**Kick-off: running humanoid robot for road races**

We are a start-up that rents robots to race teams, and our first customers want to enter the autonomous class of a half marathon. We need a two-legged humanoid robot that runs on the road by itself, at night, among other runners. The first four must be with teams in eight months; after that we build 30 a year.

What it must do:

- Run at 8 km/h on dry asphalt, for one hour on a battery at about 900 W. The teams' chargers are for 48 V.
- Have its battery changed at the roadside by one helper within two minutes, without its computers restarting.
- Stand 1.8 m tall and weigh 55 kg.
- Stand in our transport case, 575 mm wide inside, with its arms hanging.
- See all round above its own shoulders, and be seen in the dark.
- Stop when anyone presses a red button on its front, or when the runner beside it uses a radio stop. Either must work if the other fails.
- Be soft at the chest and waist, where people may bump into it.
- Hang from a hoist by two slings, for start-up and repair.
- Keep road grit out of its joints.

It carries no payload, and its hands need not grip. Panel switches are to be the standard 22 mm kind (IEC 60947-5-1), so that teams can replace them anywhere.

Our own precision machine shop makes it. There is no money for moulds or dies, and two fitters do all the assembly. Aim for a build cost below 60,000 euros a robot, bought parts included.

Please come back with the layout, the load figures behind it, and a plain list of what misses these targets or still has to be tested.

# The design

**What running asks of the joints**

I take a peak ground force of twice body weight: 2 × 55 × 9.81 = 1,079 N. For half-sine pushes that carry the body on average, each foot is down 39% of the time, so effective torque is 0.44 of peak. With thigh 430 mm, shank 410 mm and the knee bent 60°, the knee lies 210 mm off the line from hip to ankle: 226 N m peak, 100 effective.

**1. Twenty axes, four drive sizes**

Six axes a leg place and steer the foot; four an arm balance the stride. A waist or neck would add mass, and the lidar on the mast already turns all round.

| Axis | Needed, N m | Rated / peak, N m |
|---|---|---|
| Hip roll | 1,079 × 0.072 = 78; effective 34 | 100 / 300 |
| Hip yaw | 30% drag: 324 × 0.072 = 23 | 30 / 90 |
| Hip pitch | peak covers the force 278 mm off axis; effective, with the leg's swing, to be worked out | 100 / 300 |
| Knee | 226; effective 100 | 100 / 300 |
| Ankle pitch | pressure 120 mm ahead: 129 | 43 / 131 |
| Ankle roll | plate's edge, 33 mm: 36 | 31 / 94 |
| Shoulder pitch | swing 16 + weight 7 = 23 | 30 / 35 |
| Shoulder roll | arm held level: 7 | 10 / 32 |
| Twist, elbow | 1 kg at 150 mm: 1.5 | 10 / 32 |

The arm is taken as a 2.3 kg rod of 592 mm, swung 44° each way 1.4 times a second; its weight is counted as if it were held level. The yaw size would overheat at hip roll (34 against 30), so roll shares the leg drive with hip pitch and knee. One layout in four sizes suits the cost aim: six leg, four swivel, four ankle and six arm drives.

**2. Low gearing, fast joints**

The knee folds 52° in an eighth of a stride: 582°/s. I allow 1,150. At 100:1 that means 19,200 rpm at the motor; at 20:1 it is 3,830. So each drive has a frameless motor and a two-stage planetary set, 20:1, or 25:1 at the ankles. The leg motor gives 300 / 20 / 0.9 = 16.7 N m at peak, and the reducer is bought for 300 N m. Crossed-roller bearings carry the outputs: one in each larger drive, a matched pair in each smaller one.

**3. The knee drive stays near the hip**

A 3 kg drive on the knee axis adds 3 × 0.43² = 0.55 kg m² about the hip. At 155 mm it adds 0.072. A 40 mm crank and a link turn the knee as a parallelogram, 20° from dead centre at both ends of its 140°.

Near the ends, full torque would put 300 / (0.04 × sin 20°) = 22 kN in the link. The controller keeps it to 15 kN: 300 N m from 10° to 130°, and 205 at the ends. Where the link bows round the knee shaft it is 12 × 18 mm and 9 mm off line: 69 + 208 = 277 MPa, or about 325 at the inside of the bend, against the 650 MPa or more at which quenched and tempered 42CrMo4 yields. Fatigue, and the 4 mm walls of its eyes, have still to be worked out. The two taper roller bearings share about 16 kN.

The drive sinks into the thigh. Bolted to the frame's outside it would make the robot 579 mm wide, too wide for the case.

**4. Two motors share each ankle**

With a motor on each ankle axis, the pitch motor would need 129 N m alone, and both would hang 410 mm below the knee. Instead two drives sit 82 and 157 mm below it. Their 60 mm cranks pull a 48 mm heel lever: 2 × 82 × 48 / 60 = 131 N m. Together they pitch the foot; opposed, they roll it. With the crank square a rod carries 82 / 0.06 = 1.37 kN; the longer one, 9.5 mm titanium over 322 mm, buckles near 4.0 kN.

**5. A hip held at both ends**

The roll drive turns a cradle whose front end runs in a needle bearing. The two supports are 154 mm apart, so 300 N m of hip pitch becomes a couple of 1.95 kN. Held at the rear only, the cradle would put that whole moment on one output bearing.

**6. Change the battery, don't carry the race**

A half marathon takes 2.6 hours, or 2.4 kWh: about 10 kg of battery. A 48 V, 20 Ah pack weighs 4.05 kg and gives 960 / 900 = 1.07 hours. It slides into the torso as a drawer, behind a latch with two thumb screws. A 36 V, 3 Ah pack feeds the two 60 W computers meanwhile, for 108 / 120 = 0.9 hours at most.

**7. Stopping, seeing and being touched**

The button and the radio stop act on two loops, and each loop opens, through a timer of 2 s, a switch of its own in series with the drive supply. The computers stay on. The lidar stands on a mast, below a blue light ring and the satellite antenna. An inflated TPU ring runs over the chest and round the waist. Standard running shoes give grip; four screws release shoe and plate together.

**Making it, 30 a year**

- Leg and arm brackets, thigh frames and shanks: milled 7075. A thigh is two open trays, because a cutter can't hollow a closed one.
- Torso frame: milled 6061. The cost aim decides this; its sides see about 8 MPa in bending, so 7075 would buy nothing.
- Drive housings: turned, with the seats that must align bored in one chucking.
- Panels and guards: laser-cut 5052.
- Arm covers and fists: sintered PA12, which needs no mould.
- Torso sides, rails and elbow parts fit left and right.
- Bought: motors, gears, bearings, rod ends, battery, computers, lidar, shoes, and a folding stand and a spreader bar for each robot.

**Cables**

Power and CAN run from drive to drive down each limb. Hip yaw has its own branch, and a box in the thigh fuses each ankle lead. Clamps hold the leads on both sides of the knee, so that only the loop between them bends. Plugs are keyed by circuit.

**Assembly and service**

1. Build and test each drive on the bench.
2. Bolt roll drives, cradles, yaw drives, yaw brackets and pitch drives to the pelvis's rear wall; add its top and front wall.
3. Build each leg: outer thigh, knee drive, shank with foot, inner thigh. Bolt it to the hip.
4. Add torso sides, shelf, deck, and roof with mast; then battery and panels.
5. Add shoulders, arms, covers and cushion. Teach each joint's zero once.

To change a knee drive, the inner thigh frame, the lower leg and the crank come off.

**Check against the brief**

- Height: met, 1,796 mm. Width, at most 575 mm: met only with the cushion let down, 521 mm over the knee drives' lead clamps and about 535 mm over the elbows, since the arms must hang 3° out to clear the thighs. Inflated, the cushion can hold the elbows out to about 590 mm.
- Mass: missed on my estimate, 62 kg with shoes, cushion and mast against a budget of 55. The six leg drives make up 18 kg of it, and the loads need them: would 62 kg do?
- 8 km/h: missed with the knee bent 60°, to be tested at 45°. The knee has no thermal margin at 55 kg; at 62 kg it needs 113 N m effective against 100. The stride must be replanned with a straighter knee: at 45° the lever is 161 mm, and 1,216 × 0.161 × 0.44 = 86 N m. Hip and ankle are then 776 mm apart, which leaves the leg 840 − 776 = 64 mm to stretch; whether its step is still long enough is to be tested. The ankle's peak takes the pressure 120 mm ahead at 55 kg, but only 108 mm at 62 kg; stride after stride its rating allows 90 and 80 mm. The heel lever must grow to 54 mm, for 2 × 82 × 54 / 60 = 148 N m against 146, and the rods' clearance be checked again. That leaves nothing over for roll or more weight, so the roll needed with it has to be worked out and the peak tested; the rating then allows 80 × 54 / 48 = 90 mm, which the new stride must keep to.
- One hour: 1.07 hours if 900 W holds; to be tested. If power grows with weight, 62 kg leaves 0.95 hours, and the pack must grow. 48 V: met by the pack; whether the teams' chargers stop at its 54.6 V must be asked.
- Two-minute change: to be tested; the cushion must be pushed aside together with the bib, which hangs in front of the latch, and the robot must settle on the folding stand that goes out with it before the red button cuts its drives: the small pack would keep them live beside the helper's hands, and without power the legs give way. The timer leaves the drives live for 2 s after the button is pressed, so the helper must keep clear until then, and the controller must hold a robot that rests on its stand still instead of squatting. Computers staying on: to be tested.
- Stops: either loop cuts the drives, to be tested. Reach of the red button: to be tested. Hung 65 mm higher, the race bib would hide it; the bib's top edge lies 368 mm above the hip roll axes, and the button's head begins at 412 − 20 = 392, so 24 mm stay clear. The head still stands 57 mm behind the cushion's front, in an opening 67 mm high that a runner's hand must find. The joints have no brakes, so a stopped robot sinks, perhaps onto whoever pressed the button. So each stop switch's timer first gives the controller 2 s to halt the robot in a squat: 1.5 s to slow evenly from 2.2 m/s, over 1.7 m, and 0.5 s to go down; to be tested. If the controller itself fails, the drives stay live for those 2 s; this stays open until the driver boards can stop by themselves when commands fail. A slowed fall after that: missed. The driver boards, by then without supply, must keep enough charge to short their motors' windings; the capacitors for it, and room for them, have to be worked out. The model below doesn't yet have these capacitors, the straighter stride, the 54 mm heel lever, the folding stand, the spreader bar, the sensor and the pad named below, or the silicone beads and the seals still missing under grit, and can't be released without them.
- All-round view and softness: missed in places; visibility: to be tested. Three thin mast posts and two leads stand in the lidar's view. Each post hides up to 6°, or 0.5 m at 5 m, so a sensor for these gaps has to be worked out. Between the cushion's legs 144 mm of the front, with the battery's handle, stay hard and need a pad.
- Running by itself: not shown; its software has to be worked out and tested.
- Hoist: to be tested. With upright slings one eye alone would carry 608 N, 30 MPa in its M6 thread. Slanted ones would bend it too, so a spreader bar is needed. With both eyes 57 mm behind the middle the robot would hang leaning forward, so the left one stands 57 mm behind it and the right one 57 mm in front.
- Grit: to be tested at the lip seals and felt rings; missed at the knee link's needle bearings and the ankle's rod ends, which have no seals. On the ten larger drives the 1.2 mm round each plug socket would let grit in, so a bead of silicone must close it once the cover is on. The plug openings of the ten smaller drives, which run out through the cover's rim, are not sealed either. The link needs sealing rings, the rod ends rubber boots that follow their tilt, and these openings gaskets round plugs and leads; room for all three has to be worked out.
- 22 mm switches: met, with 22.3 mm holes. No moulds or dies: met. Eight months and two fitters: to be tested; nothing waits for tooling, but delivery times and the fitters' hours for 30 robots a year have to be worked out.
- Cost: not costed; it must be, against the 60,000 euros, before release. Shared drive sizes, 6061, unhanded parts and printed covers serve it.
- Other weak spots: the knee drive's output bearing sees 15 kN with 503 N m of tilt, together like 15 + 2 × 503 / 85 = 27 kN; its static safety and life have to be worked out, then tested. Beyond 40° of downward ankle pitch, roll is restricted, to 8° at 50°. The arms are not sized to catch a fall.

design.py (build123d, millimetres) builds the pieces and their assembly, and ends with product, the parts list, where each made piece names the folder of its shop programs. Part 1 of 5:

FILE: design.py
"""Running humanoid robot: 20 driven axes, 1.8 m, 55 kg. It runs toward -y; its left is +x."""
import math
from collections import defaultdict
from functools import cache
from types import SimpleNamespace

from build123d import *


# ---------------------------------------------------------------- axes
HIP_X = 72  # roll and yaw axes from the middle
HIP_DROP = 128  # roll axis to pitch axis
LEG_X = 72  # yaw axis to the leg's middle plane
THIGH, SHANK, ANKLE_Z = 430, 410, 80
SHOULDER_X, SHOULDER_Z = 206, 462
UPPER_ARM, FOREARM = 292, 300
ELBOW_AHEAD = 11  # the elbow axis lies ahead of both tubes, so that the arm folds
LEFT, RIGHT = 1, -1
SIDES = {LEFT: "left", RIGHT: "right"}
# Angles from standing straight, as on the left side: + is back about x, inward about y, toes out about z.
RANGE = {"hip roll": (-25, 25), "hip yaw": (-35, 35), "hip pitch": (-100, 45), "knee": (0, 140), "ankle pitch": (-40, 50), "ankle roll": (-20, 20),
         "shoulder pitch": (-150, 150), "shoulder roll": (-120, 10), "arm twist": (-90, 90), "elbow": (-130, 0)}
POSE = {LEFT: {"hip roll": 4, "hip yaw": -8, "hip pitch": -33, "knee": 120, "ankle pitch": -6, "ankle roll": 6,
               "shoulder pitch": 21, "shoulder roll": -19, "arm twist": -10, "elbow": -50},
        RIGHT: {"hip roll": 2, "hip yaw": 0, "hip pitch": -24, "knee": 60, "ankle pitch": -36, "ankle roll": -2,
                "shoulder pitch": -10, "shoulder roll": -13, "arm twist": 0, "elbow": -74}}

# ---------------------------------------------------------------- fits and screws
SLIP, PRESS, BOND, LEAD_IN = 0.04, 0.02, 0.06, 0.5  # on the diameter; lead-in chamfer
PIN_SLIP, DOWEL_PLAY, SPIGOT_PLAY = 0.02, 0.03, 0.08  # a drive's dowel holes are reamed in one set-up, each within 0.01 of its place
JOURNAL_PRESS, SEAT_PRESS, RING_SLIP = 0.004, 0.008, 0.01  # k5, N7, and H7 or h6 at a bearing's rings
NIP, END_FLOAT = 0.02, 0.3  # by which an output bearing's rings are clamped; room behind the rear rotor bearing
RIM_PLAY = 0.4  # of the dowels in a ring gear's rim: clamped on both faces it holds 1.7 times its peak torque, and they back that up
CUP_PRESS = 0.03  # R6, for drawn cups and the knee's pin
BUSH_WALL = 1.2  # of the bushes that line the cables' holes
PITCH = {2: 0.4, 2.5: 0.45, 3: 0.5, 4: 0.7, 5: 0.8, 6: 1, 8: 1.25, 10: 1.5}
TAP_DRILL = {2: 1.6, 2.5: 2.05, 3: 2.5, 4: 3.3, 5: 4.2, 6: 5, 8: 6.8, 10: 8.5}
CLEARANCE = {2: 2.4, 2.5: 2.9, 3: 3.4, 4: 4.5, 5: 5.5, 6: 6.6, 8: 9}
CAP_HEAD = {2: (3.8, 2, 1.5), 2.5: (4.5, 2.5, 2), 3: (5.5, 3, 2.5), 4: (7, 4, 3), 5: (8.5, 5, 4), 6: (10, 6, 5), 8: (13, 8, 6)}  # across, high, key
BUTTON_HEAD = {3: (5.7, 1.65, 2), 4: (7.6, 2.2, 2.5), 5: (9.5, 2.75, 3), 6: (10.5, 3.3, 4), 8: (14, 4.4, 5)}
BUTTON_SINK = {3: (6.5, 2), 4: (8.5, 2.5), 5: (10.5, 3), 6: (11.5, 3.5)}  # counterbore across, deep
DRILL_POINT = 0.3  # of the diameter, at 118 degrees

# ---------------------------------------------------------------- drive modules
BOARD_THICK, BOARD_LIFT, SHIELD_THICK, COVER_FLANGE = 1.6, 2.5, 2, 2.5
THERMAL_PAD, SKIRT = 3, 1.5  # thickness as sold; wall of the bearing housing round the ring gear's rim
MAGNET = (6, 2.5)  # ferrite, magnetised across
LARGE_BOARD = SimpleNamespace(name="Large", d=80, holes=70, angles=(45, 100, 260, 315), screw=3, room=7.5, socket=(10, 24, 12), plug=(14, 11, 9), socket_at=31, lead=6, amps=60,
                              pins=(-1.8, 2.6, 2.6), phases=(-30, 18.8, 3.8), bridge=(-25, -13, -27, 27))  # pins: x, half the pitch, hole; phases: x, pitch, hole; bridge: where the transistors lie
SMALL_BOARD = SimpleNamespace(name="Small", d=46, holes=39, angles=(90, 270), screw=2, room=5.5, socket=(6, 15, 3.5), plug=(7, 7, 5), socket_at=17, lead=4, amps=15,
                              pins=(-0.9, 1.7, 1.4), phases=(-17.8, 8.4, 1.8), bridge=(-15.5, -10.5, -12, 12))
KEYS = {"A": "drive bus", "B": "computers", "C": "12 V", "D": "signals", "E": "batteries", "F": "brake resistor"}  # a plug enters only a socket of its own key
KEY_RIB, KEY_PITCH = 0.8, 1.2


def drive_size(**sizes):
    """A module's levels along its axis: z = 0 is the housing's mounting face, and the output looks up."""
    m = SimpleNamespace(**sizes)
    m.z_roller = -m.lip - m.roller[2]  # back of the output bearing
    m.z_hub = m.z_roller + m.boss  # flange and carrier meet inside its bore
    m.z_rim = m.z_roller - m.rim  # back of the ring gear's rim
    m.z_stator = m.z_roller - m.stage - 0.5
    m.z_back = m.z_stator - m.stack - 2 * m.turns - 2  # back of the housing
    m.z_web = m.z_back + 1 + m.turns + m.web  # front of the rotor shaft's disc
    m.z_input = m.z_web + 1 + m.ball[2]  # front of the front rotor bearing
    m.z_board = m.z_back - SHIELD_THICK - BOARD_LIFT
    m.z_end = round(m.z_board - BOARD_THICK - m.board.room - 3)
    m.cover_circle = (m.d + m.bore) / 2
    m.cup = math.floor(m.cover_circle - CAP_HEAD[m.cover_screw][0] - 0.5)
    return m


# ratio: of two planetary stages. roller, ball, seal: bore, outside, width. mount, out: bolt circle, thread, count. torque: rated, peak.
# sun: pinion, its hexagon shank across flats, how deep it sits. centre: bore of the output flange.
# hub_screws, from the flange into the carrier: bolt circle, thread, length, angles from each dowel.
# tie, through bearing housing and ring gear into the motor housing: thread, length, depth there. pin, two dowels among them: across, long, proud, angle.
LEG = drive_size(name="Leg", ratio=20, d=136, bore=126, seat=110, roller=(70, 100, 13), lip=4, seal=(78, 90, 5), spigot=(96, 2), proud=8, stage=14, rim=3, boss=4,
                 gap=90, hub=77, stack=22, turns=4, web=10, ball=(12, 21, 5), sun=(16, 8, 11.5), mount=(118, 5, 8), out=(56, 6, 6), dowel=32, centre=44,
                 hub_screws=(56, 5, 12, (20, 60, 100)), tie=(4, 16, 7), pin=(6, 32, 6, 90), cover_screw=2.5, cover_screws=4, board=LARGE_BOARD, torque=(100, 300))
SWIVEL = drive_size(name="Swivel", ratio=20, d=100, bore=89, seat=82, roller=(50, 80, 13), lip=4, seal=(58, 70, 5), spigot=(76, 2), proud=7, stage=12.5, rim=2.5, boss=4,
                    gap=62, hub=53, stack=15, turns=3.5, web=6, ball=(12, 21, 5), sun=(11, 6, 8.5), mount=(90, 4, 8), out=(39, 5, 6), dowel=32, centre=9,
                    hub_screws=(21, 5, 12, (0, 60)), tie=(4, 16, 6), pin=(4, 26, 4, 0), cover_screw=2.5, cover_screws=4, board=LARGE_BOARD, torque=(30, 90))
ANKLE = drive_size(name="Ankle", ratio=25, d=70, bore=61, seat=54, roller=(40, 51, 10), lip=2, seal=(43, 48, 3), spigot=(52, 1.5), proud=7, stage=10, rim=2.5, boss=3,
                   gap=41, hub=34, stack=22, turns=3, web=8, ball=(8, 16, 5), sun=(7, 5, 7), mount=(61, 3, 10), out=(30, 4, 3), dowel=26, centre=20,
                   hub_screws=(30, 3, 10, (30, 90)), tie=(2.5, 12, 4.5), pin=(3, 22, 4, 0), cover_screw=2, cover_screws=3, board=SMALL_BOARD, torque=(27, 82))
ARM = drive_size(name="Arm", ratio=20, d=60, bore=51, seat=44, roller=(30, 41, 10), lip=2, seal=(33, 38, 3), spigot=(42, 1.5), proud=6, stage=9, rim=2.5, boss=3,
                 gap=34, hub=28, stack=17, turns=2.5, web=5, ball=(8, 16, 5), sun=(6, 5, 7), mount=(51, 3, 6), out=(22, 3, 3), dowel=24, centre=11,
                 hub_screws=(22, 2.5, 10, (30, 90)), tie=(2.5, 12, 3.8), pin=(3, 22, 4, 0), cover_screw=2, cover_screws=3, board=SMALL_BOARD, torque=(10, 32))
DOWEL_PROUD, CARRIER_PLATE = 4, 4
LEAD_CLAMPS = [(43.5, y) for y in (-7, 7)]  # on a leg drive's cover, before its plugs
LAMPS, LAMP = (198, 208), (4, 2)  # light pipes in that cover's rim: their angles; across, long
HEAT_CAP = (112, 9)  # on the hip pitch drive: across, thick
GUARD = {"Leg": (118, 9, 44), "Ankle": (58, 5, 17)}  # ring and bar on a cover: across, rim, screws from the axis
GUARD_THICK = 1.52

# ---------------------------------------------------------------- pelvis and hips; z = 0 is the roll axis
PELVIS_TOP, PELVIS_HALF, PELVIS_DEEP = 78, 105, 22
ROLL_FACE = 71  # y of the roll drives' mounting face
PELVIS_FRONT = -67  # y of the front wall's back
PELVIS_LOBE = 33
WALL_SCREWS = [(x, 68) for x in (-98, -28, -12, 12, 28, 98)]
WALL_DOWELS = [(x, 72) for x in (-52, 52)]
YAW_CABLE_HOLE = (39, 54)
YAW_FACE = -38  # z of the yaw drive's mounting face
BRACKET_THICK, CRADLE_RIM = 9, 6.5
SADDLE_END = -104  # z of the yaw bracket's horns
NEEDLE = (12, 16, 10)  # HK1210
PIVOT = SimpleNamespace(d=12, shoulder=14.5, pilot=3, thread=10, length=10, head=(19, 4))  # shoulder screw
THRUST, THRUST_PLAY = (12, 22, 1), 0.15
FELT = (11.6, 19, 0.5)  # under each pivot screw's head

# ---------------------------------------------------------------- thigh; x = 0 is the leg's middle plane, z = 0 the hip pitch axis
SPLIT_X, THIGH_OUT, KNEE_HALF, CHEEK_X = 4, 52, 29, 20
THIGH_WALL, THIGH_SKIN = 4, 3.5
HIP_R, KNEE_DRIVE_R, KNEE_R = 66, 72, 38
KNEE_DRIVE_Z, KNEE_DRIVE_X = -155, 23
TAPER = (-212, -286)  # the outer frame narrows between these
THIGH_SCREWS = [(-46, -109), (46, -109), (-60, -205), (51, -205), (-53, -262), (22, -290)]
THIGH_DOWELS = [(-57, -238), (38, -240)]
FRONT_WALL_END, REAR_WALL_END, LINK_SLOT_END, LINK_SLOT = -384, -305, -322, 7.5
TRUSS = [[(22, 42), (22, 6), (40, 6), (40, 42)], [(15, -2), (15, -46), (44, -18)], [(46, -30), (16, -62), (46, -76)],
         [(25, -96), (47, -84), (47, -126)], [(25, -112), (25, -164), (46, -140)], [(47, -152), (25, -178), (25, -198), (47, -198)]]  # windows in the walls: x, z
INNER_WINDOWS = [[(-20, -200), (-40, -240), (-8, -274), (18, -236)], [(-16, -284), (-30, -312), (-14, -340), (4, -310)]]
TAPER_WINDOWS = [[(-45, -228), (-38, -282), (-4, -232)], [(8, -232), (-26, -282), (12, -282), (29, -230)]]
THIGH_INLET, THIGH_OUTLET = (48, -132), (-14, -350)  # of the cables: y, z
FEED_THROUGH = (16, 20)  # thread, length
HIP_COVER = (126, 1.52, 57)  # across, thick, screws from the axis
KNEE_LEVER, KNEE_LEVER_ANGLE = 40, 20  # crank and lever; as far from dead centre with the knee straight as with it folded
LINK_WIDE, LINK_DEEP, LINK_EYE, LINK_BOW = 12, 11, 15, 18  # the last is its depth beside the knee shaft
LINK_BEARING, KNEE_PIN = (16, 22, 12), 50  # HN1612 in the link's eyes; length of the lever's pin
KNEE_OVERRUN = 2  # degrees from each end of the range to the stops of crank and lever
CRANK_NOSE, CRANK_STOP = (57, 14), (50, 10)  # reach and width of the nose that meets the stops; where a stop begins, and its thickness
KNEE_BEARING, KNEE_SEAL = (20, 37, 12), 0.3  # 32904; thickness of the sealing rings on both its faces
LEG_LEAD, ANKLE_LEAD = 5, 4  # each runs as a pair
FUSE_BOX, FUSE_BOX_AT = (24, 36, 14), (16, -160)  # in the inner thigh frame
CLIP, THIGH_CLIP, INLET_CLIP, SHANK_CLIP = (3, 7), (-20, -376), (32, -200), (-27, -42)  # a cable clamp's thread and height; their places: y, z
KNEE_CAP, KNEE_CAP_CROWN = (30, 3), 2  # across, thick at its sunk rim; it rises to the screw, whose pull it carries over the bore

# ---------------------------------------------------------------- shank, ankle and foot; z = 0 is the knee, or the ankle
SHANK_HALF, SHIN_HALF, FORK_HALF, FORK_GAP, FORK_R, FORK_THROAT = 19.5, 15, 28, 18, 22, 46
ANKLE_DRIVES = {"upper": (1, -8, -82), "lower": (-1, -8, -157)}  # side of the crank, y, z
ANKLE_BOSS_R, SHANK_CABLE_HOLE = 38, (-37, -119.5)
CRANK_FLUTES = (8, 22.5, (90, 120, 150, 210, 240, 270))  # in the hub's rim: across, from the axis, angles
CRANK, CRANK_X, CRANK_THICK = 60, 30, 8  # the rods clear the drives at full roll up to 40 degrees of pitch, and at 8 of roll up to 50
HEEL_LEVER, HEEL_ANGLE, HEEL_PIN = 48, 8, (12, 52)
ROD_BALL, ROD_HEAD, ROD_SHANK = (16, 17, 10.4), (24, 7), (12.5, 36, 16)  # ball: across, wide, neck; head: across, wide; shank: across, long, thread
ROD_D, ROD_THREAD = 9.5, 22
ROD_CENTRES = {"upper": 322, "lower": 250}
LUG_R, LUG_GAP = 16, 23
CROSS_HALF = (FORK_GAP - THRUST[2] - THRUST_PLAY, LUG_GAP - THRUST[2] - THRUST_PLAY, 12)
FOOT_Z, FOOT_THICK, PAD_THICK = -44, 7, 3  # top of the foot plate
FOOT_SCREWS = [(x, y) for x in (-10, 10) for y in (-12, 12)]
SOLE_HOLE = 11  # punched under each screw, so that a worn shoe comes off with its plate
FOOT_DOWELS = [(0, -28), (0, 28)]
SOLE = [(-184, 12, -52, -42), (-178, 26, -58, -36), (-158, 42, -70, -33), (-120, 53, -81, -30), (-78, 55, -83, -28), (-30, 46, -83, -22),
        (25, 44, -83, -12), (74, 49, -83, -6), (106, 42, -80, -8), (122, 27, -72, -15), (128, 12, -62, -26)]  # y, half width, bottom, top
UPPER = [(-181, 10, -54, -38), (-175, 22, -58, -35), (-156, 37, -66, -32), (-120, 46, -74, -30), (-78, 47, -72, -26), (-30, 41, -66, -20),
         (25, 38, -54, -15), (70, 38, -44, -12), (94, 32, -40, -11), (106, 21, -36, -12), (110, 10, -30, -14)]
WELT = [(-195, -44), (-130, -50), (-60, -47), (0, -37), (60, -25), (135, -19)]  # where sole and upper meet: y, z

# ---------------------------------------------------------------- torso and mast; z = 0 is the hip roll axis
TORSO_HALF, TORSO_DEEP, TORSO_TOP = 108, 78, 522  # half width, half depth of the frame, top
SIDE_THICK, PLATE_THICK, PANEL_THICK = 10, 8, 1.21
INNER_HALF = TORSO_HALF - SIDE_THICK
RAIL_WIDE = 40
RAIL_TOP = PELVIS_TOP + PLATE_THICK
RAIL_SCREWS = [(82, y) for y in (-42, -14, 14, 42)]
SIDE_FOOT_SCREWS = (-62, 0, 62)
LEVELS = {"shelf": 198, "deck": 340, "roof": TORSO_TOP - PLATE_THICK}  # undersides
LEVEL_SCREWS = (-70, -44, 44, 70)
PANEL_SCREWS = {"chest": (222, 310, 400, 500), "back": (104, 222, 310, 400, 500)}
SHOULDER_FACE, SHOULDER_MOUNT_D = 128, 106
SHOULDER_EARS = [(y, z) for y in (-62, 62) for z in (-14, 14)]
EYE_Y = 57
STOP_Z = 412
ARM_OUTLET = (52, 392)  # y, z in the side
CABLE_HOLE, PAIR_HOLE = 10, 22
LEG_OUTLET, ANTENNA_OUTLET = (56, 112), (77, 490)  # x, z in the back panel
CABLE_DUCT_Y = 66  # behind the battery and the computers
PACK = (180, 124, 106)
TUB_THICK, TUB_RADIUS, TUB_HIGH, BATTERY_FRONT = 1.52, 2, 80, (195, 8, 110)
PACK_Y = -TORSO_DEEP - 2 + BATTERY_FRONT[1]  # the pack's front
PACK_SCREWS = [(y, 60) for y in (25, 100)]
GUIDE_LEAD, PACK_STOP = 12, (78, 4)  # length of the guides' tapered ends; x and thread of the screws that stop the drawer
BLADE, BLADE_Z, BLADE_ROOM = (30, 8, 3), 94, 1  # the pack's plug, above the rails; the socket stands back by the last
PACK_PAD, PACK_PAD_X = (60, 12.7, 12), 50  # long, high when free, thick
SHELF_THICK = 3  # under its boxes
LATCH_SCREWS, LATCH_LIFT, THUMB_HEAD = [(-18, 0), (18, 0)], 8, 12
HANDLE, HANDLE_GAP = (174, 20, 48, 76), 25  # long, wide, above the rails, screws from the middle; room for the fingers
GAUGE = (56, 16, -32, 88)  # long, high, x, above the rails
COMPUTER, COMPUTER_AT = (44, 110, 110), (68, -10)
BRIDGE_PACK, BRIDGE_PACK_AT = (76, 80, 82), (0, -26)
IMU, IMU_AT = (40, 36, 20), (0, 34)
RADIO, RADIO_AT = (44, 26, 20), (-40, -58)
BUS_BRIDGE, BUS_BRIDGE_AT = (70, 26, 20), (35, -55)
POWER_BOARD, POWER_BOARD_AT, POWER_BOARD_LIFT = (180, 90), (0, 8), 5
POWER_BOARD_HOLES = [(x, y) for x in (-84, 84) for y in (-40, 40)]
POWER_SOCKETS = {"battery": (LARGE_BOARD, 0, 22, 90, "EE"), "left leg": (LARGE_BOARD, 50, 22, 90, "AA"), "right leg": (LARGE_BOARD, -50, 22, 90, "AA"),
                 "left arm": (SMALL_BOARD, 62, -14, 0, "AB"), "right arm": (SMALL_BOARD, -62, -14, 180, "AB"), "spare": (SMALL_BOARD, -75, 26, 90, "EF"),
                 "watch": (SMALL_BOARD, 66, -38, 270, "DD"), "bridge": (SMALL_BOARD, 40, -38, 270, "CC"), "fans": (SMALL_BOARD, 13, -38, 270, "CC"),
                 "mast": (SMALL_BOARD, -13, -38, 270, "CC"), "stop": (SMALL_BOARD, -40, -38, 270, "CD")}  # size, x, y, turn, keys
BATTERY_SOCKET = (50, 16, 24)
BATTERY_SOCKET_AT = (0, PACK_Y + PACK[1] + BLADE_ROOM + BATTERY_SOCKET[1] / 2)
BRAKE_RESISTOR, BRAKE_RESISTOR_AT, ROOF_SKIN = (60, 20, 18), (0, -57), 2.5  # under the roof, which takes its heat
MAIN_SWITCH_Z, MAIN_SWITCH_DEEP = 398, 28  # in the back panel
HOOK, HOOK_AT = (26, 28, 26, 3), (-22, 344)  # on the left side: wide, high, how far it stands out, thick; y, z of its screws
FAN, FAN_AT = (60, 15, 50), [(-34, 455), (34, 455)]  # across, thick, screw pitch
PEDESTAL, PEDESTAL_FOOT, PEDESTAL_SCREWS = (58, 50), (88, 6), [(x, y) for x in (-36, 36) for y in (-36, 36)]
MAST_SCREWS = [(x, y) for x in (-22, 22) for y in (-22, 22)]
LIDAR_PLATE, LIDAR = (114, 6), (93, 34, 32)  # across, thick; across, window, cap
LIDAR_SCREWS, DRIVER_HOLE = [(-38, 0), (38, 0), (0, -38)], 8.5  # they are driven through the roof and the pedestal's foot
POSTS, POST = [(-51, 33), (51, 33), (0, 60)], (6.35, 118)
DISC_D, DISC_THICK, LIGHT_RING, RADOME = 135, 4, 12, 36
GNSS, MAST_HOLE, DISC_HOLE, LIGHT_LEADS = (44, 34, 30), (14, 53), (0, 24), (-18, 37)
RADOME_SCREWS, LIGHT_BOARD = 116, (104, 60, 72)  # bolt circle; board across, its bore, its bolt circle
ANTENNA_X, ANTENNA_Y, ANTENNA = 166, 108, (36, 24, 20)
ANTENNA_BAR_THICK, ANTENNA_BAR_SCREWS = 4.76, [(-56, 66), (56, 66)]
CUSHION_R, CUSHION_Y = 42, -122.5
CUSHION_SEAM = (322, 1)  # height and radius of the weld that draws each leg in
CUSHION = [(0, CUSHION_Y, 477, 0), (114, CUSHION_Y, 477, 110), (114, CUSHION_Y, 170, 52), (158, -52, 174, 60), (158, 124, 262, 70), (0, 124, 262, 0)]  # corners of its left half's centre line, and their radii
STRAP_Z, STRAP, STRAP_SLOT = 222, (20, 1.2), 88
BIB, BIB_AT = (238, 186, 0.5), (0, 275)  # on the strap, below the stop button

# ---------------------------------------------------------------- arm; z = 0 is the shoulder, or the elbow
ROLL_DRIVE_Y, SHOULDER_R, SHOULDER_HALF, SHELL = -22, 40, 42, 2.5
ARM_PLATE = 6  # brackets
SHOULDER_COVER_SCREWS, SHOULDER_COVER_SEAT = [(-44, -17), (-44, 17)], 2
SHOULDER_CABLE_HOLE = (-54, 16)
YOKE_Z, YOKE_R = -45, 33  # top of the yoke's base
TWIST_FACE = YOKE_Z - ARM_PLATE - ARM.proud
COLLAR, COLLAR_FLUTES = (71, 17), (8, 1, (245, 295))  # across, high; flutes beside its front screw: across, deep, angles
UPPER_TUBE, TUBE_WALL, UPPER_TUBE_END, TUBE_OUTLET = (67, 58), 2, -230, 13
ELBOW_DRIVE_X, ELBOW_R, ELBOW_HALF, ELBOW_CUP = 18, 37, 42, 46
PLUG = 14  # how far a bracket reaches into its tube
DRAWN_WALL = 2.25  # of the tubes, between their bored ends
FOREARM_Z, FOREARM_D, WRIST_Z = -46, 54, -170
TUBE_SCREWS, COLLAR_SCREWS, WRIST_SCREWS = (55, 125, 235, 305), (30, 150, 270), (90, 270)  # degrees round the tube
YOKE_COVER_SCREWS = [(-9, -34), (9, -34)]
ELBOW_COVER_SCREWS = [(ELBOW_AHEAD - 9, 42), (ELBOW_AHEAD + 9, 42)]
FOREARM_COVER_SCREWS = [(2, -24), (12, -34)]
PALM = [(0, -26, 26, -26, 26, 2), (-14, -22, 23, -25, 25, 2.1), (-34, -20, 22, -31, 29, 2.6), (-60, -17, 21, -34, 33, 3), (-94, -12, 20, -33, 32, 3.2)]  # z, x, x, y, y, fullness
FINGERS = [(-24, 1), (-8, 0), (8, 2), (24, 6)]  # y, shorter by

X, Y, Z = Vector(1, 0, 0), Vector(0, 1, 0), Vector(0, 0, 1)
TOP, SIDE, FRONT = Plane.XY, Plane.YZ, Plane.XZ  # sketches in (x, y), (y, z) and (x, z); they extrude along z, x and -y
CUT, KEEP = Mode.SUBTRACT, Mode.INTERSECT


# ================================================================ sketches and features
def polar(r, angle, centre=(0, 0)):
    return centre[0] + r * math.cos(math.radians(angle)), centre[1] + r * math.sin(math.radians(angle))


def bolt_circle(d, count, start=None):
    start = 180 / count if start is None else start
    return [polar(d / 2, start + 360 * k / count) for k in range(count)]


def facing(origin, z, x=None, side=LEFT):
    """A frame whose z looks out of a face; for the right side it is mirrored in x."""
    x = x if x is not None else (Y if abs(Vector(z).X) > 0.9 else X)
    origin, z, x = (Vector(side * v.X, v.Y, v.Z) for v in map(Vector, (origin, z, x)))
    return Plane(origin, x_dir=x, z_dir=z).location


def rounded(corners, radius=0):
    """A polygon with round corners; a third number is that corner's own radius."""
    with BuildSketch() as sketch:
        with BuildLine():
            Polyline(*[c[:2] for c in corners], close=True)
        make_face()
        for c in corners:
            if r := c[2] if len(c) > 2 else radius:
                fillet(sketch.vertices().sort_by_distance((*c[:2], 0))[0], r)
    return sketch.sketch


def box(u0, u1, v0, v1, radius=0):
    return rounded([(u0, v0), (u1, v0), (u1, v1), (u0, v1)], radius)


def belt(*wheels):
    """The outline of a belt laid anticlockwise round circles (u, v, r); a negative r bends it inward, 0 is a corner."""
    runs = []
    for (u0, v0, r0), (u1, v1, r1) in zip(wheels, wheels[1:] + wheels[:1]):
        way = math.degrees(math.atan2(v1 - v0, u1 - u0) - math.acos((r0 - r1) / math.hypot(u1 - u0, v1 - v0)))
        runs.append((polar(r0, way, (u0, v0)), polar(r1, way, (u1, v1)), way))
    with BuildSketch() as sketch:
        with BuildLine():
            for (u, v, r), before, after in zip(wheels, runs[-1:] + runs, runs):
                wrap = (after[2] - before[2]) % 360 - (360 if r < 0 else 0)
                if r:
                    ThreePointArc(before[1], polar(r, before[2] + wrap / 2, (u, v)), after[0])
                Line(after[0], after[1])
        make_face()
    return sketch.sketch


def discs(d, points=((0, 0),)):
    with BuildSketch() as sketch:
        with Locations(*points):
            Circle(d / 2)
    return sketch.sketch


def pocket(outline, less, radius, wall=0):
    """An outline drawn in by a wall, less bosses and ribs, with the corners that a cutter leaves."""
    with BuildSketch() as sketch:
        add(outline)
        if wall:
            offset(amount=-wall)
        for island in less:
            add(island, mode=CUT)
        ends = [(e @ t, e % t) for e in sketch.edges() for t in (0, 1)]
        kinks = [p for p, a in ends for q, b in ends if (p - q).length < 1e-4 and abs(a.dot(b)) < 0.999]
        corners = [v for v in sketch.vertices() if any((Vector(v) - p).length < 1e-4 for p in kinks)]
        if corners:
            fillet(corners, radius)
    return sketch.sketch


def pad(plane, sketch, start, end, mode=Mode.ADD):
    """Extrudes a sketch between two levels of a plane."""
    plane = (Plane(plane) if isinstance(plane, Location) else plane).offset(min(start, end))
    extrude(plane * sketch, abs(end - start), dir=plane.z_dir, mode=mode)


def turned(profile):
    """The solid of a profile (r, z) about z; a third number chamfers that corner."""
    points = []
    for before, (r, z, *size), after in zip(profile[-1:] + profile, profile, profile[1:] + profile[:1]):
        corner = Vector(r, z)
        points += [corner + (Vector(*p[:2]) - corner).normalized() * size[0] for p in (before, after)] if size else [corner]
    with BuildPart() as body:
        with BuildSketch(FRONT):
            with BuildLine():
                Polyline(*points, close=True)
            make_face()
        revolve(axis=Axis.Z)
    return body.part


def ring(bore, d, start, end, edge=0):
    cut = (edge,) if edge else ()
    return turned([(bore / 2, start, *cut[:bool(bore)]), (d / 2, start, *cut), (d / 2, end, *cut), (bore / 2, end, *cut[:bool(bore)])])


def cut_at(frame, points, profile):
    tool = turned(profile)
    add([frame * Pos(*p) * tool for p in points], mode=CUT)


def drill(frame, points, d, depth, sink=None, blind=False, lead_in=0):
    """Holes down from a frame: plain, counterbored by sink (across, deep), or with a chamfered mouth."""
    mouth = [(sink[0] / 2, 0), (sink[0] / 2, -sink[1]), (d / 2, -sink[1])] if sink else [(d / 2 + lead_in, 0), (d / 2, -lead_in)][:1 + bool(lead_in)]
    cut_at(frame, points, [(0, 0), *mouth, (d / 2, -depth), (0, -depth - blind * DRILL_POINT * d)])


def tap(frame, points, thread, depth, blind=True):
    """Tapped holes; a blind one is drilled three pitches deeper."""
    core, floor = TAP_DRILL[thread] / 2, -depth - 3 * PITCH[thread]
    rest = [(core, -depth), (core, floor), (0, floor - 2 * core * DRILL_POINT)] if blind else [(0, -depth)]
    cut_at(frame, points, [(0, 0), (thread / 2, 0), (thread / 2, -depth), *rest])


def oval(plane, level, u0, u1, v0, v1, full=2.0):
    """A section for a loft: full = 2 is an ellipse, 4 is nearly square."""
    bulge = lambda t: math.copysign(abs(t) ** (2 / full), t) if abs(t) > 1e-9 else 0
    points = [((u0 + u1 + (u1 - u0) * bulge(u)) / 2, (v0 + v1 + (v1 - v0) * bulge(v)) / 2) for u, v in bolt_circle(2, 16)]
    return plane.offset(level) * Face(Wire([Edge.make_spline([Vector(*p) for p in points], periodic=True, parameters=list(range(17)))]))


def radial(d, z, angles, centre=(0, 0)):
    """Frames on a tube's skin, looking outward."""
    return [facing((*polar(d / 2, a, centre), z), (*polar(1, a), 0), Z) for a in angles]


HERE = [(0, 0)]
FLIP = Rot(180, 0, 0)


# ================================================================ drive modules
def mount_points(m):
    return bolt_circle(m.mount[0], m.mount[2])


def dowel_points(m):
    return bolt_circle(m.out[0], 3, 0)


def output_points(m):
    return [p for start in ((40, 80) if m.out[2] == 6 else (60,)) for p in bolt_circle(m.out[0], 3, start)]


def cover_points(m):
    return bolt_circle(m.cover_circle, m.cover_screws)


def board_points(board):
    return [polar(board.holes / 2, a) for a in board.angles]


def lead_points(m):
    """Where the motor's leads leave the stator, and where they are soldered to the board."""
    stator = m.gap / 2 + 3
    return (-stator, 0), (-min(stator, m.board.d / 2 - 3), 0)


def guard_points(m):
    return [(0, way * GUARD[m.name][2]) for way in (-1, 1)]


def pin_points(m):
    return bolt_circle(m.mount[0], 2, m.pin[3])


def tie_points(m):
    return [p for p in bolt_circle(m.mount[0], m.mount[2], 0) if all(math.dist(p, q) > 1 for q in pin_points(m))]


def tie_seat(m):
    return m.z_rim - m.tie[2] + m.tie[1]


def hub_points(m):
    return [p for start in m.hub_screws[3] for p in bolt_circle(m.hub_screws[0], 3, start)]


def hub_thread(m):
    """Depth of the carrier's threads; they end inside its plate."""
    return m.boss + CARRIER_PLATE - 1


def hub_seat(m):
    return m.z_hub - hub_thread(m) + 1.5 + m.hub_screws[2]


def lamp_frames(d):
    return radial(d, LEG.z_end + 5.5, LAMPS)


def hexagon(across):
    return rounded(bolt_circle(across / math.cos(math.pi / 6), 6, 0))


def seat_wall(m):
    return m.proud - 1


def drive_seat(m, frame):
    """In a link's wall: the bore for a module's spigot, its two dowels and its sunk screws. frame: the module's."""
    drill(frame * FLIP, HERE, m.spigot[0] + SLIP, seat_wall(m))
    drill(frame * FLIP, pin_points(m), m.pin[0] + DOWEL_PLAY, seat_wall(m))
    drill(frame * Pos(0, 0, seat_wall(m)), mount_points(m), CLEARANCE[m.mount[1]], seat_wall(m), sink=BUTTON_SINK[m.mount[1]])


def output_seat(m, frame, thick, sink=None):
    """In a link's hub: holes for the screws and dowels of a module's output flange."""
    top = frame * Pos(0, 0, m.proud + thick)
    drill(top, output_points(m), CLEARANCE[m.out[1]], thick, sink=sink)
    drill(top, dowel_points(m), m.out[1] + DOWEL_PLAY, thick)


@cache
def make_drive_housing(name):
    """The front half: its screws draw the ring gear against the output bearing's outer ring."""
    m = DRIVES[name]
    spigot, nose, seat, skirt = (m.spigot[0] - SPIGOT_PLAY) / 2, m.spigot[1], (m.roller[1] - SEAT_PRESS) / 2, m.z_rim + 0.3
    with BuildPart() as housing:
        add(turned([(m.seal[1] / 2, nose, 0.3), (spigot, nose, LEAD_IN), (spigot, 0), (m.d / 2, 0, LEAD_IN), (m.d / 2, skirt, 0.3), (m.d / 2 - SKIRT, skirt, 0.3),
                    (m.d / 2 - SKIRT, m.z_roller), (seat, m.z_roller, 0.3), (seat, -m.lip - NIP), (m.seal[1] / 2, -m.lip - NIP)]))
        tap(Location(), mount_points(m), m.mount[1], 2 * m.mount[1] + 1)
        drill(Location(), tie_points(m), CLEARANCE[m.tie[0]], -m.z_roller, sink=(CAP_HEAD[m.tie[0]][0] + 0.5, -tie_seat(m)))
        drill(Location(), pin_points(m), m.pin[0] - PRESS, -m.z_roller)
        if m is LEG:
            drill(Location(), bolt_circle(m.mount[0], 8, 12) + bolt_circle(m.mount[0], 8, -12), 11, 12, blind=True)
    return housing.part


@cache
def make_motor_housing(name):
    """The rear half: it comes off the gears with the stator in it."""
    m = DRIVES[name]
    pilot, front = (m.seat + SLIP) / 2, Pos(0, 0, m.z_rim)
    with BuildPart() as housing:
        add(turned([(pilot, m.z_rim, LEAD_IN), (m.d / 2, m.z_rim, 0.3), (m.d / 2, m.z_back, 0.3), (m.bore / 2, m.z_back, 0.3), (m.bore / 2, m.z_stator), (pilot, m.z_stator)]))
        tap(front, tie_points(m), m.tie[0], round(m.tie[2] + 1.5 * PITCH[m.tie[0]], 1))
        drill(front, pin_points(m), m.pin[0] + DOWEL_PLAY, m.z_rim - m.pin[2] + m.pin[1] + 1, blind=True)
        tap(Pos(0, 0, m.z_back) * FLIP, cover_points(m), m.cover_screw, 2 * m.cover_screw + 2.5)
        if m is LEG:
            drill(front, [p for start in (11, 22.5, 34) for p in bolt_circle(m.d - 13, 8, start)], 10, 7.5, blind=True)
    return housing.part


@cache
def make_output_flange(name):
    """Screwed to the carrier, it clamps the output bearing's inner ring; three dowels run through both."""
    m = DRIVES[name]
    head, hub, screw, face = m.seal[0] / 2, (m.roller[0] - RING_SLIP) / 2, m.hub_screws[1], Pos(0, 0, m.proud)
    with BuildPart() as flange:
        add(turned([(m.centre / 2, m.proud, LEAD_IN), (head, m.proud, LEAD_IN), (head, -m.lip - NIP), (hub, -m.lip - NIP), (hub, m.z_hub, LEAD_IN), (m.centre / 2, m.z_hub)]))
        tap(face, output_points(m), m.out[1], 2 * m.out[1] + 1)
        drill(face, hub_points(m), CLEARANCE[screw], m.proud - m.z_hub, sink=(CAP_HEAD[screw][0] + 0.5, m.proud - hub_seat(m)))
        drill(face, dowel_points(m), m.out[1] - PRESS, m.proud - m.z_hub)
    return flange.part


def sun_socket(m):
    """Across flats, and deep."""
    return m.sun[1] + SLIP, m.sun[2] + 0.5


@cache
def rotor_blank(name):
    m = DRIVES[name]
    journal, disc, back, end = (m.ball[0] + JOURNAL_PRESS) / 2, (m.hub - BOND) / 2, m.z_web - m.web, m.z_back - 2
    with BuildPart() as shaft:
        add(turned([(0, m.z_input), (journal, m.z_input, 0.3), (journal, m.z_web + 1), (journal + 1, m.z_web + 1), (journal + 1, m.z_web), (disc, m.z_web, LEAD_IN),
                    (disc, back + 1), (disc + 1, back + 1), (disc + 1, back), (journal + 1, back), (journal + 1, m.z_back + 3), (journal, m.z_back + 3),
                    (journal, end, 0.3), (3.05, end), (3.05, end + 2), (0, end + 2)]))
        drill(Pos(0, 0, m.z_input), HERE, m.sun[1] + 0.1, sun_socket(m)[1] + 2, blind=True, lead_in=LEAD_IN)
        if m.board is LARGE_BOARD:  # six spokes
            drill(Pos(0, 0, m.z_web), bolt_circle(round(0.62 * m.hub), 6), round(0.26 * m.hub), m.web)
    return shaft.part


@cache
def make_rotor_shaft(name):
    """A broached hexagon drives the sun; retaining compound fills its play."""
    m = DRIVES[name]
    across, deep = sun_socket(m)
    with BuildPart() as shaft:
        add(rotor_blank(name))
        pad(TOP, hexagon(across), m.z_input - deep, m.z_input, CUT)
    return shaft.part


@cache
def make_end_shield(name):
    m = DRIVES[name]
    seat, back, spigot = (m.ball[1] + PIN_SLIP) / 2, m.z_back - SHIELD_THICK, (m.bore - SLIP) / 2
    with BuildPart() as shield:
        add(turned([(seat, m.z_back + 3, 0.3), (seat + 2.5, m.z_back + 3), (seat + 2.5, m.z_back + 1.5), (spigot, m.z_back + 1.5, LEAD_IN), (spigot, m.z_back),
                    (m.d / 2, m.z_back), (m.d / 2, back), (seat + 2, back), (seat + 2, back - 1), (seat - 1.5, back - 1), (seat - 1.5, back - END_FLOAT),
                    (seat, back - END_FLOAT)]))
        under = Pos(0, 0, m.z_board) * FLIP
        pad(under, discs(2 * m.board.screw + 1, board_points(m.board)), 0, -BOARD_LIFT)
        tap(under, board_points(m.board), m.board.screw, m.z_back + 1.5 - m.z_board, blind=False)
        drill(Pos(0, 0, m.z_back), cover_points(m), CLEARANCE[m.cover_screw], SHIELD_THICK)
        windows, across = (bolt_circle(88, 12, 0), 17) if m is LEG else (lead_points(m)[:1], 9)
        drill(Pos(0, 0, m.z_back + 1.5), [p for p in windows if all(math.dist(p, q) > 13 for q in board_points(m.board))], across, SHIELD_THICK + 1.5)
    return shield.part


@cache
def make_drive_cover(name):
    m = DRIVES[name]
    front, cup, (deep, wide, _), at = m.z_back - SHIELD_THICK, m.cup / 2, m.board.socket, m.board.socket_at
    end, sunk = Pos(0, 0, m.z_end) * FLIP, m.board is SMALL_BOARD  # small plugs lie sunk, and their leads leave through the rim
    with BuildPart() as cover:
        add(turned([(cup - 1.5, front, 0.3), (m.d / 2, front), (m.d / 2, front - COVER_FLANGE, LEAD_IN), (cup, front - COVER_FLANGE), (cup, m.z_end, 1.5),
                    (0, m.z_end), (0, m.z_end + 3), (cup - 1.5, m.z_end + 3)]))
        if not sunk:  # it keeps its thickness only where the threads are
            drill(Pos(0, 0, m.z_end + 3), HERE, m.board.d - 2, 1.4)
        pad(end, box(at - deep / 2 - 1.2, cup + 5 if sunk else at + deep / 2 + 1.2, -wide / 2 - 1.2, wide / 2 + 1.2, 3.3), 0, -5.5 if sunk else -3, CUT)
        drill(Pos(0, 0, front), cover_points(m), CLEARANCE[m.cover_screw], COVER_FLANGE)
        if name in GUARD:
            tap(end, guard_points(m), 3, 3, blind=False)
        if m is LEG:
            tap(end, LEAD_CLAMPS, CLIP[0], 3, blind=False)
            for frame in lamp_frames(m.cup):
                drill(frame, HERE, LAMP[0], 3)
    return cover.part


@cache
def make_drive_guard(name):
    d, rim, _ = GUARD[name]
    with BuildPart() as guard:
        pad(TOP, discs(d), 0, GUARD_THICK)
        pad(TOP, pocket(discs(d - 2 * rim), [box(-rim / 2 - 2, rim / 2 + 2, -d, d)], 2), 0, GUARD_THICK, CUT)
        drill(Pos(0, 0, GUARD_THICK), guard_points(DRIVES[name]), CLEARANCE[3], GUARD_THICK)
    return guard.part


@cache
def make_heat_cap():
    (d, thick), at = HEAT_CAP, LARGE_BOARD.socket_at
    with BuildPart() as cap:
        add(ring(0, d, 0, thick, 1))
        for x in (-34, -22, -10, 2, 14):
            reach = round(math.sqrt(46 ** 2 - x ** 2)) - 8 * (abs(x) < 12)
            for way in (-1, 1):
                pad(TOP, box(x - 3.5, x + 3.5, *sorted((4 * way, reach * way)), 3.3), 2, thick, CUT)
        pad(TOP, box(at - 9, d, -16, 16, 3.3), 2, thick, CUT)  # way for the leads
        pad(TOP, box(at - 9, LEAD_CLAMPS[0][0] + 5, -16, 16, 3.3), 0, 2, CUT)  # for the plugs and the clamps
        drill(Pos(0, 0, thick), guard_points(LEG), CLEARANCE[3], thick, sink=(6.5, 4))
    return cap.part


@cache
def make_driver_board(name):
    board = BOARDS[name]
    with BuildPart() as bare:
        pad(TOP, discs(board.d), 0, BOARD_THICK)
        drill(Pos(0, 0, BOARD_THICK), board_points(board), board.screw + 0.2, BOARD_THICK)
        drill(Pos(board.socket_at, 0, BOARD_THICK), power_pins(board), board.pins[2], BOARD_THICK)
        x, pitch, hole = board.phases
        drill(Pos(x, 0, BOARD_THICK), [(0, k * pitch) for k in (-1, 0, 1)], hole, BOARD_THICK)
    return bare.part


@cache
def make_thermal_pad(name):
    """The board squeezes it by a sixth."""
    with BuildPart() as filler:
        pad(TOP, box(*BOARDS[name].bridge), -BOARD_LIFT, THERMAL_PAD - BOARD_LIFT)
    return filler.part


def plug_nose(board, key):
    """Two cut corners give it its way round; a groove, in one of six places, gives it its key."""
    x, y = board.socket[0] / 2 - 1, board.socket[1] / 4 - 0.9
    flank, place = divmod(list(KEYS).index(key), 3)
    with BuildSketch() as nose:
        add(rounded([(-x, -y), (x - 1, -y), (x, 1 - y), (x, y - 1), (x - 1, y), (-x, y)]))
        with Locations((x if flank else -x, (place - 1) * KEY_PITCH)):
            Rectangle(2 * KEY_RIB, KEY_RIB, mode=CUT)
    return nose.sketch


def plug_points(board):
    return [(0, way * board.socket[1] / 4) for way in (-1, 1)]


def power_pins(board):
    return [(board.pins[0], y + way * board.pins[1]) for _, y in plug_points(board) for way in (-1, 1)]


@cache
def make_socket(name, keys="AA"):
    board = BOARDS[name]
    deep, wide, high = board.socket
    with BuildPart() as socket:
        pad(TOP, box(-deep / 2, deep / 2, -wide / 2, wide / 2, 1), 0, high)
        for point, key in zip(plug_points(board), keys):
            pad(Pos(*point), plug_nose(board, key), high - 2.5, high, CUT)
    return socket.part


@cache
def make_plug(name, key="A"):
    """z = 0 lies on the socket."""
    x, y, z = BOARDS[name].plug
    with BuildPart() as plug:
        pad(TOP, box(-x / 2, x / 2, -y / 2, y / 2, 1), 0, z)
        pad(TOP, plug_nose(BOARDS[name], key), -2.5, 0)
    return plug.part


@cache
def make_feed_through():
    """z = 0 is under its flange."""
    d, length = FEED_THROUGH
    with BuildPart() as coupler:
        add(turned([(0, -length), (7, -length, 1), (7, -9), (d / 2, -9), (d / 2, 0), (10, 0), (10, 2), (8, 2), (8, 14, 1), (0, 14)]))
    return coupler.part


@cache
def make_bush(d, length):
    """z = 0 is under its flange. It is split: the plug passes the bare hole, and the bush goes round the lead."""
    r = d / 2
    with BuildPart() as bush:
        add(turned([(r - BUSH_WALL, -length, 0.4), (r + PRESS, -length, 0.4), (r + PRESS, 0), (r + 1.5, 0), (r + 1.5, 1, 0.4), (r - BUSH_WALL, 1, 0.4)]))
        pad(TOP, box(0, d, -0.25, 0.25), -length, 1, CUT)
    return bush.part


@cache
def make_cable_clamp(d):
    """z = 0 lies on the wall; the leads run along x, and snap in from above."""
    stud, high = CLIP
    with BuildPart() as clamp:
        add(ring(0, stud, -THIGH_SKIN, 0))
        pad(SIDE, belt((-4, 0, 0), (4, 0, 0), (0, high, d / 2 + 1.5)), -3, 3)
        pad(SIDE, discs(d, [(0, high)]), -3, 3, CUT)
        pad(SIDE, box(-1, 1, high, high + d), -3, 3, CUT)
    return clamp.part


@cache
def make_lamp():
    """z = 0 lies on the cover's rim."""
    d, length = LAMP
    with BuildPart() as pipe:
        add(turned([(0, -length), (d / 2 + PRESS, -length, 0.3), (d / 2 + PRESS, 0), (d / 2 + 0.5, 0), (d / 2 + 0.5, 1, 0.6), (0, 1)]))
    return pipe.part


@cache
def make_stator(name):
    m = DRIVES[name]
    core, bore, front, back = (m.bore - BOND) / 2, m.gap / 2, m.z_stator - m.turns, m.z_stator - m.turns - m.stack
    with BuildPart() as stator:  # the lamination stack between its potted end turns
        add(turned([(bore + 1, m.z_stator, 0.5), (core - 0.5, m.z_stator), (core - 0.5, front), (core, front), (core, back), (core - 1.5, back),
                    (core - 1.5, back - m.turns, 1), (bore + 1, back - m.turns, 1), (bore + 1, back), (bore, back), (bore, front), (bore + 1, front)]))
    return stator.part


@cache
def make_rotor(name):
    m = DRIVES[name]
    with BuildPart() as rotor:
        add(ring(m.hub, m.gap - 1, m.z_stator - m.turns - m.stack, m.z_stator - m.turns))
    return rotor.part


@cache
def make_ring_gear(name):
    """The flanged case of the planetary set; its first stage lies inside the rotor, and its nose holds the input bearing."""
    m = DRIVES[name]
    step, nose, seat, rim = m.z_stator + 0.5, m.hub / 2 - 1, (m.ball[1] + RING_SLIP) / 2, m.d / 2 - SKIRT - SLIP / 2
    with BuildPart() as case:
        add(turned([(m.seal[1] / 2, m.z_roller), (rim, m.z_roller, 0.3), (rim, m.z_rim), (m.seat / 2, m.z_rim), (m.seat / 2, step, 0.3), (nose, step), (nose, m.z_input),
                    (seat + 2, m.z_input), (seat + 2, m.z_web + 1), (seat, m.z_web + 1, 0.3), (seat, m.z_input), (seat - 1.5, m.z_input), (seat - 1.5, m.z_input + 1),
                    (nose - 2, m.z_input + 1), (nose - 2, step + 1), (m.seal[1] / 2, step + 1)]))
        drill(Pos(0, 0, m.z_roller), tie_points(m), CLEARANCE[m.tie[0]], m.rim)
        drill(Pos(0, 0, m.z_roller), pin_points(m), m.pin[0] + RIM_PLAY, m.rim)
    return case.part


@cache
def make_planet_carrier(name):
    """The set's output: a plate on three pillars, with a boss that pilots in the bearing."""
    m = DRIVES[name]
    plate, second, first, face = m.z_roller - CARRIER_PLATE, m.z_stator + 2, m.z_input + 1.5, Pos(0, 0, m.z_hub)
    outer, inner, sun, boss = m.seal[1] / 2 - 0.3, m.hub / 2 - 3.3, m.sun[0] / 2 + 0.3, (m.roller[0] - RING_SLIP) / 2
    with BuildPart() as carrier:
        add(turned([(m.centre / 2, m.z_hub), (boss, m.z_hub, 0.3), (boss, m.z_roller), (m.seal[0] / 2, m.z_roller), (m.seal[0] / 2, plate), (0, plate), (0, m.z_roller), (m.centre / 2, m.z_roller)]))
        pad(TOP, discs(m.out[1] + 4, dowel_points(m)), second, plate)
        pad(TOP, discs(0.72 * outer), second, plate)
        pad(TOP, discs(0.66 * outer, bolt_circle(1.34 * outer, 3)), second, plate)
        pad(TOP, discs(2 * inner), second - 2, second)
        pad(TOP, discs(inner - sun - 0.2, bolt_circle(inner + sun, 3)), first, second - 2)
        drill(face, dowel_points(m), m.out[1] + PIN_SLIP, m.z_hub - m.proud - DOWEL_PROUD + m.dowel + 0.5)
        tap(face, hub_points(m), m.hub_screws[1], hub_thread(m), blind=False)
    return carrier.part


@cache
def make_sun_gear(name):
    m = DRIVES[name]
    d, across, deep = m.sun
    with BuildPart() as sun:
        pad(TOP, hexagon(across), m.z_input - deep, m.z_input)
        add(ring(0, 1.2 * across, m.z_input - deep, m.z_input + 2, 0.8), mode=KEEP)
        pad(TOP, discs(across + 2), m.z_input, m.z_input + 1.2)
        pad(TOP, discs(d), m.z_input + 1.2, m.z_stator - 0.5)
    return sun.part


@cache
def make_ring(bore, d, width):
    """A seal, needle bearing, bush, washer or magnet."""
    with BuildPart() as part:
        add(ring(bore, d, 0, width))
    return part.part


@cache
def make_race(size, inner, part=0.32):
    """One ring of a bearing; part: how much of the section the inner one takes."""
    bore, d, width = size
    middle = bore + part * (d - bore)
    with BuildPart() as race:
        add(ring(bore, middle, 0, width) if inner else ring(middle + 0.4, d, 0, width))
    return race.part


DRIVES = {m.name: m for m in (LEG, SWIVEL, ANKLE, ARM)}
BOARDS = {b.name: b for b in (LARGE_BOARD, SMALL_BOARD)}


# ================================================================ fasteners
def key_socket(top, across, depth):
    pad(TOP, rounded(bolt_circle(across / math.cos(math.pi / 6), 6)), top - depth, top, CUT)


@cache
def make_cap_screw(thread, length):
    across, high, key = CAP_HEAD[thread]
    with BuildPart() as screw:
        add(turned([(0, -length), (thread / 2, -length, 0.1 * thread), (thread / 2, 0), (across / 2, 0), (across / 2, high, 0.08 * thread), (0, high)]))
        key_socket(high, key, 0.55 * high)
    return screw.part

@cache
def make_button_screw(thread, length):
    across, high, key = BUTTON_HEAD[thread]
    with BuildPart() as screw:
        add(turned([(0, -length), (thread / 2, -length, 0.1 * thread), (thread / 2, 0), (across / 2, 0), (across / 2, 0.15 * high), (0.46 * across, 0.4 * high), (0.62 * key, high), (0, high)]))
        key_socket(high, key, 0.6 * high)
    return screw.part


@cache
def make_thumb_screw(thread, length):
    with BuildPart() as screw:
        add(turned([(0, -length), (thread / 2, -length, 0.1 * thread), (thread / 2, 0), (THUMB_HEAD / 2, 0, 0.3), (THUMB_HEAD / 2, 5, 0.3), (0, 5)]))
    return screw.part


@cache
def make_tapping_screw(thread, length):
    with BuildPart() as screw:
        add(turned([(0, -length), (thread / 2, -length, 1), (thread / 2, 0), (2.8, 0), (2.8, 2.2, 1), (0, 2.2)]))
    return screw.part


@cache
def make_dowel(d, length):
    with BuildPart() as pin:
        add(ring(0, d, 0, length, 0.1 * d))
    return pin.part


@cache
def make_jam_nut():
    with BuildPart() as nut:
        pad(TOP, rounded(bolt_circle(15, 6, 0)), 0, 4)
        drill(Pos(0, 0, 4), HERE, 8, 4)
    return nut.part


@cache
def make_pivot_screw():
    """z = 0 is the end of its shoulder."""
    shoulder, (across, high) = PIVOT.shoulder, PIVOT.head
    with BuildPart() as screw:
        add(turned([(0, -PIVOT.length), (PIVOT.thread / 2, -PIVOT.length, 1), (PIVOT.thread / 2, 0), (PIVOT.d / 2, 0, 0.3), (PIVOT.d / 2, shoulder),
                    (across / 2, shoulder), (across / 2, shoulder + high, 1), (0, shoulder + high)]))
        key_socket(shoulder + high, 6, 4)
    return screw.part


def pivot_seat(frame, depth):
    """Pilot and thread for a pivot screw."""
    drill(frame, HERE, PIVOT.d + PIN_SLIP, PIVOT.pilot)
    tap(frame, HERE, PIVOT.thread, depth, blind=False)


# ================================================================ pelvis and hips
def roll_drive(side=LEFT):
    return facing((HIP_X, ROLL_FACE, 0), -Y, -Z, side)


ROLL_OUTPUT = facing((0, ROLL_FACE, 0), -Y, -Z)
YAW_DRIVE = facing((0, 0, YAW_FACE), -Z, -X)
PITCH_FACE = LEG_X + SPLIT_X - LEG.proud  # from the yaw axis
POST_FACE = PELVIS_FRONT + THRUST[2] + THRUST_PLAY
REAR_WALL = ROLL_FACE - seat_wall(LEG)


def pitch_drive(side=LEFT):
    return facing((PITCH_FACE, 0, -HIP_DROP), X, Y, side)


@cache
def make_pelvis_top():
    low = PELVIS_TOP - PELVIS_DEEP
    bosses = [(side * x, y) for side in SIDES for x, y in RAIL_SCREWS]
    with BuildPart() as top:
        pad(TOP, box(-PELVIS_HALF, PELVIS_HALF, PELVIS_FRONT, REAR_WALL), low, PELVIS_TOP)
        for side in SIDES:  # two pockets beside a keel
            pad(TOP, box(*sorted((3 * side, (PELVIS_HALF - 4) * side)), PELVIS_FRONT + 16, REAR_WALL - 16, 9), low, PELVIS_TOP - 11, CUT)
            pad(TOP, box(*sorted((3 * side, 75 * side)), PELVIS_FRONT + 16, REAR_WALL - 16, 9), low, PELVIS_TOP - 3, CUT)
            pad(TOP, box(*sorted((89 * side, (PELVIS_HALF - 4) * side)), PELVIS_FRONT + 16, REAR_WALL - 16, 5), low, PELVIS_TOP - 3, CUT)
            pad(TOP, box(*sorted((34 * side, 46 * side)), 30, YAW_CABLE_HOLE[1] + 6, 5), low, PELVIS_TOP, CUT)  # the yaw drive's lead
        tap(Pos(0, 0, PELVIS_TOP), bosses, 6, 11, blind=False)
        for face in (facing((0, PELVIS_FRONT, 0), -Y), facing((0, REAR_WALL, 0), Y, -X)):
            tap(face, WALL_SCREWS, 5, 11)
            drill(face, WALL_DOWELS, 5 - PRESS, 11, blind=True)
    return top.part


@cache
def make_pelvis_rear_wall():
    r = LEG.d / 2
    with BuildPart() as wall:
        pad(FRONT, belt((-PELVIS_HALF + 4, PELVIS_TOP - 4, 4), (-HIP_X, 0, r), (0, -56, -14), (HIP_X, 0, r), (PELVIS_HALF - 4, PELVIS_TOP - 4, 4)), -ROLL_FACE, -REAR_WALL)
        for side in SIDES:
            drive_seat(LEG, roll_drive(side))
        back = facing((0, ROLL_FACE, 0), Y, -X)
        drill(back, WALL_SCREWS, CLEARANCE[5], seat_wall(LEG), sink=BUTTON_SINK[5])
        drill(back, WALL_DOWELS, 5 + PIN_SLIP, seat_wall(LEG))
    return wall.part


@cache
def make_pelvis_front_wall():
    thick = NEEDLE[2]
    with BuildPart() as wall:
        pad(FRONT, belt((-PELVIS_HALF, PELVIS_TOP, 0), (-HIP_X, 0, PELVIS_LOBE), (0, -12, -30), (HIP_X, 0, PELVIS_LOBE), (PELVIS_HALF, PELVIS_TOP, 0)), -PELVIS_FRONT, thick - PELVIS_FRONT)
        pad(FRONT, box(-PELVIS_HALF + 6, PELVIS_HALF - 6, 22, PELVIS_TOP - PELVIS_DEEP, 9), -PELVIS_FRONT, 7.5 - PELVIS_FRONT, CUT)
        for side in SIDES:
            pad(FRONT, pocket(discs(2 * PELVIS_LOBE - 8, [(side * HIP_X, 0)]), [discs(THRUST[1] + 8, [(side * HIP_X, 0)]), box(-PELVIS_HALF, PELVIS_HALF, 8, 40)], 5), -PELVIS_FRONT, 7.5 - PELVIS_FRONT, CUT)
        face = facing((0, PELVIS_FRONT - thick, 0), -Y)
        drill(face, [(-HIP_X, 0), (HIP_X, 0)], NEEDLE[1] - CUP_PRESS, thick, lead_in=LEAD_IN)
        drill(face, WALL_SCREWS, CLEARANCE[5], thick, sink=(BUTTON_SINK[5][0], 6))
        drill(face, WALL_DOWELS, 5 + PIN_SLIP, thick)
    return wall.part


@cache
def make_hip_roll_bracket():
    """A cradle: the roll drive turns its back, its post runs in the pelvis's front wall, and the yaw drive stands in it."""
    back, base, r, post = ROLL_FACE - LEG.proud, YAW_FACE - seat_wall(SWIVEL), SWIVEL.d / 2 + 4, 12
    hub = LEG.seal[0] / 2 - 2
    with BuildPart() as bracket:
        pad(TOP, belt((post, POST_FACE, 0), (0, 0, r), (hub, back, 0), (-hub, back, 0), (0, 0, r), (-post, POST_FACE, 0)), base, YAW_FACE + CRADLE_RIM)
        pad(TOP, discs(SWIVEL.d + 1), YAW_FACE, YAW_FACE + CRADLE_RIM, CUT)
        pad(FRONT, belt((-hub, base, 0), (hub, base, 0), (0, 0, hub)), -back, BRACKET_THICK - back)
        pad(FRONT, belt((-post, base, 0), (post, base, 0), (0, 0, post)), -POST_FACE - 13, -POST_FACE)
        drive_seat(SWIVEL, YAW_DRIVE)
        output_seat(LEG, ROLL_OUTPUT, BRACKET_THICK)
        pivot_seat(facing((0, POST_FACE, 0), -Y), 13)
    return bracket.part


@cache
def make_hip_yaw_bracket():
    """Hangs from the yaw drive, and holds the pitch drive by its face; a saddle over the drum carries the roll moment."""
    top, r, hub, centre = YAW_FACE - SWIVEL.proud, LEG.d / 2, 25, (0, -HIP_DROP)
    outer, saddle = PITCH_FACE + seat_wall(LEG), r + CRADLE_RIM
    horn = math.sqrt(saddle ** 2 - (HIP_DROP + SADDLE_END) ** 2)
    neck = [(way * (hub + 9), math.sqrt((saddle + 9) ** 2 - (hub + 9) ** 2) - HIP_DROP) for way in (-1, 1)]
    with BuildPart() as bracket:
        with BuildSketch(mode=Mode.PRIVATE) as outline:
            add(discs(2 * saddle, [centre]))
            add(rounded([centre, neck[1], (hub, neck[1][1]), (hub, top), (-hub, top), (-hub, neck[0][1]), neck[0]]))
            add(discs(18, neck), mode=CUT)
            add(box(-saddle, saddle, -2 * HIP_DROP, SADDLE_END), mode=CUT)
        pad(SIDE, outline.sketch, -hub, outer)
        pad(TOP, belt((0, 0, hub), (PITCH_FACE, -saddle, 0), (outer, -saddle, 0), (outer, saddle, 0), (PITCH_FACE, saddle, 0)), -HIP_DROP, top, KEEP)
        pad(SIDE, discs(LEG.d + 1, [centre]), -hub, PITCH_FACE, CUT)
        pad(SIDE, belt((*centre, r), (horn, SADDLE_END, 0), (-horn, SADDLE_END, 0)), PITCH_FACE, outer)
        drive_seat(LEG, pitch_drive())
        output_seat(SWIVEL, YAW_DRIVE, 20, sink=(9.5, 11))
    return bracket.part


# ================================================================ thigh and knee
def knee_drive(side=LEFT):
    return facing((KNEE_DRIVE_X, 0, KNEE_DRIVE_Z), -X, -Z, side)


def thigh_hub(side=LEFT):
    return facing((SPLIT_X - LEG.proud, 0, 0), X, Z, side)
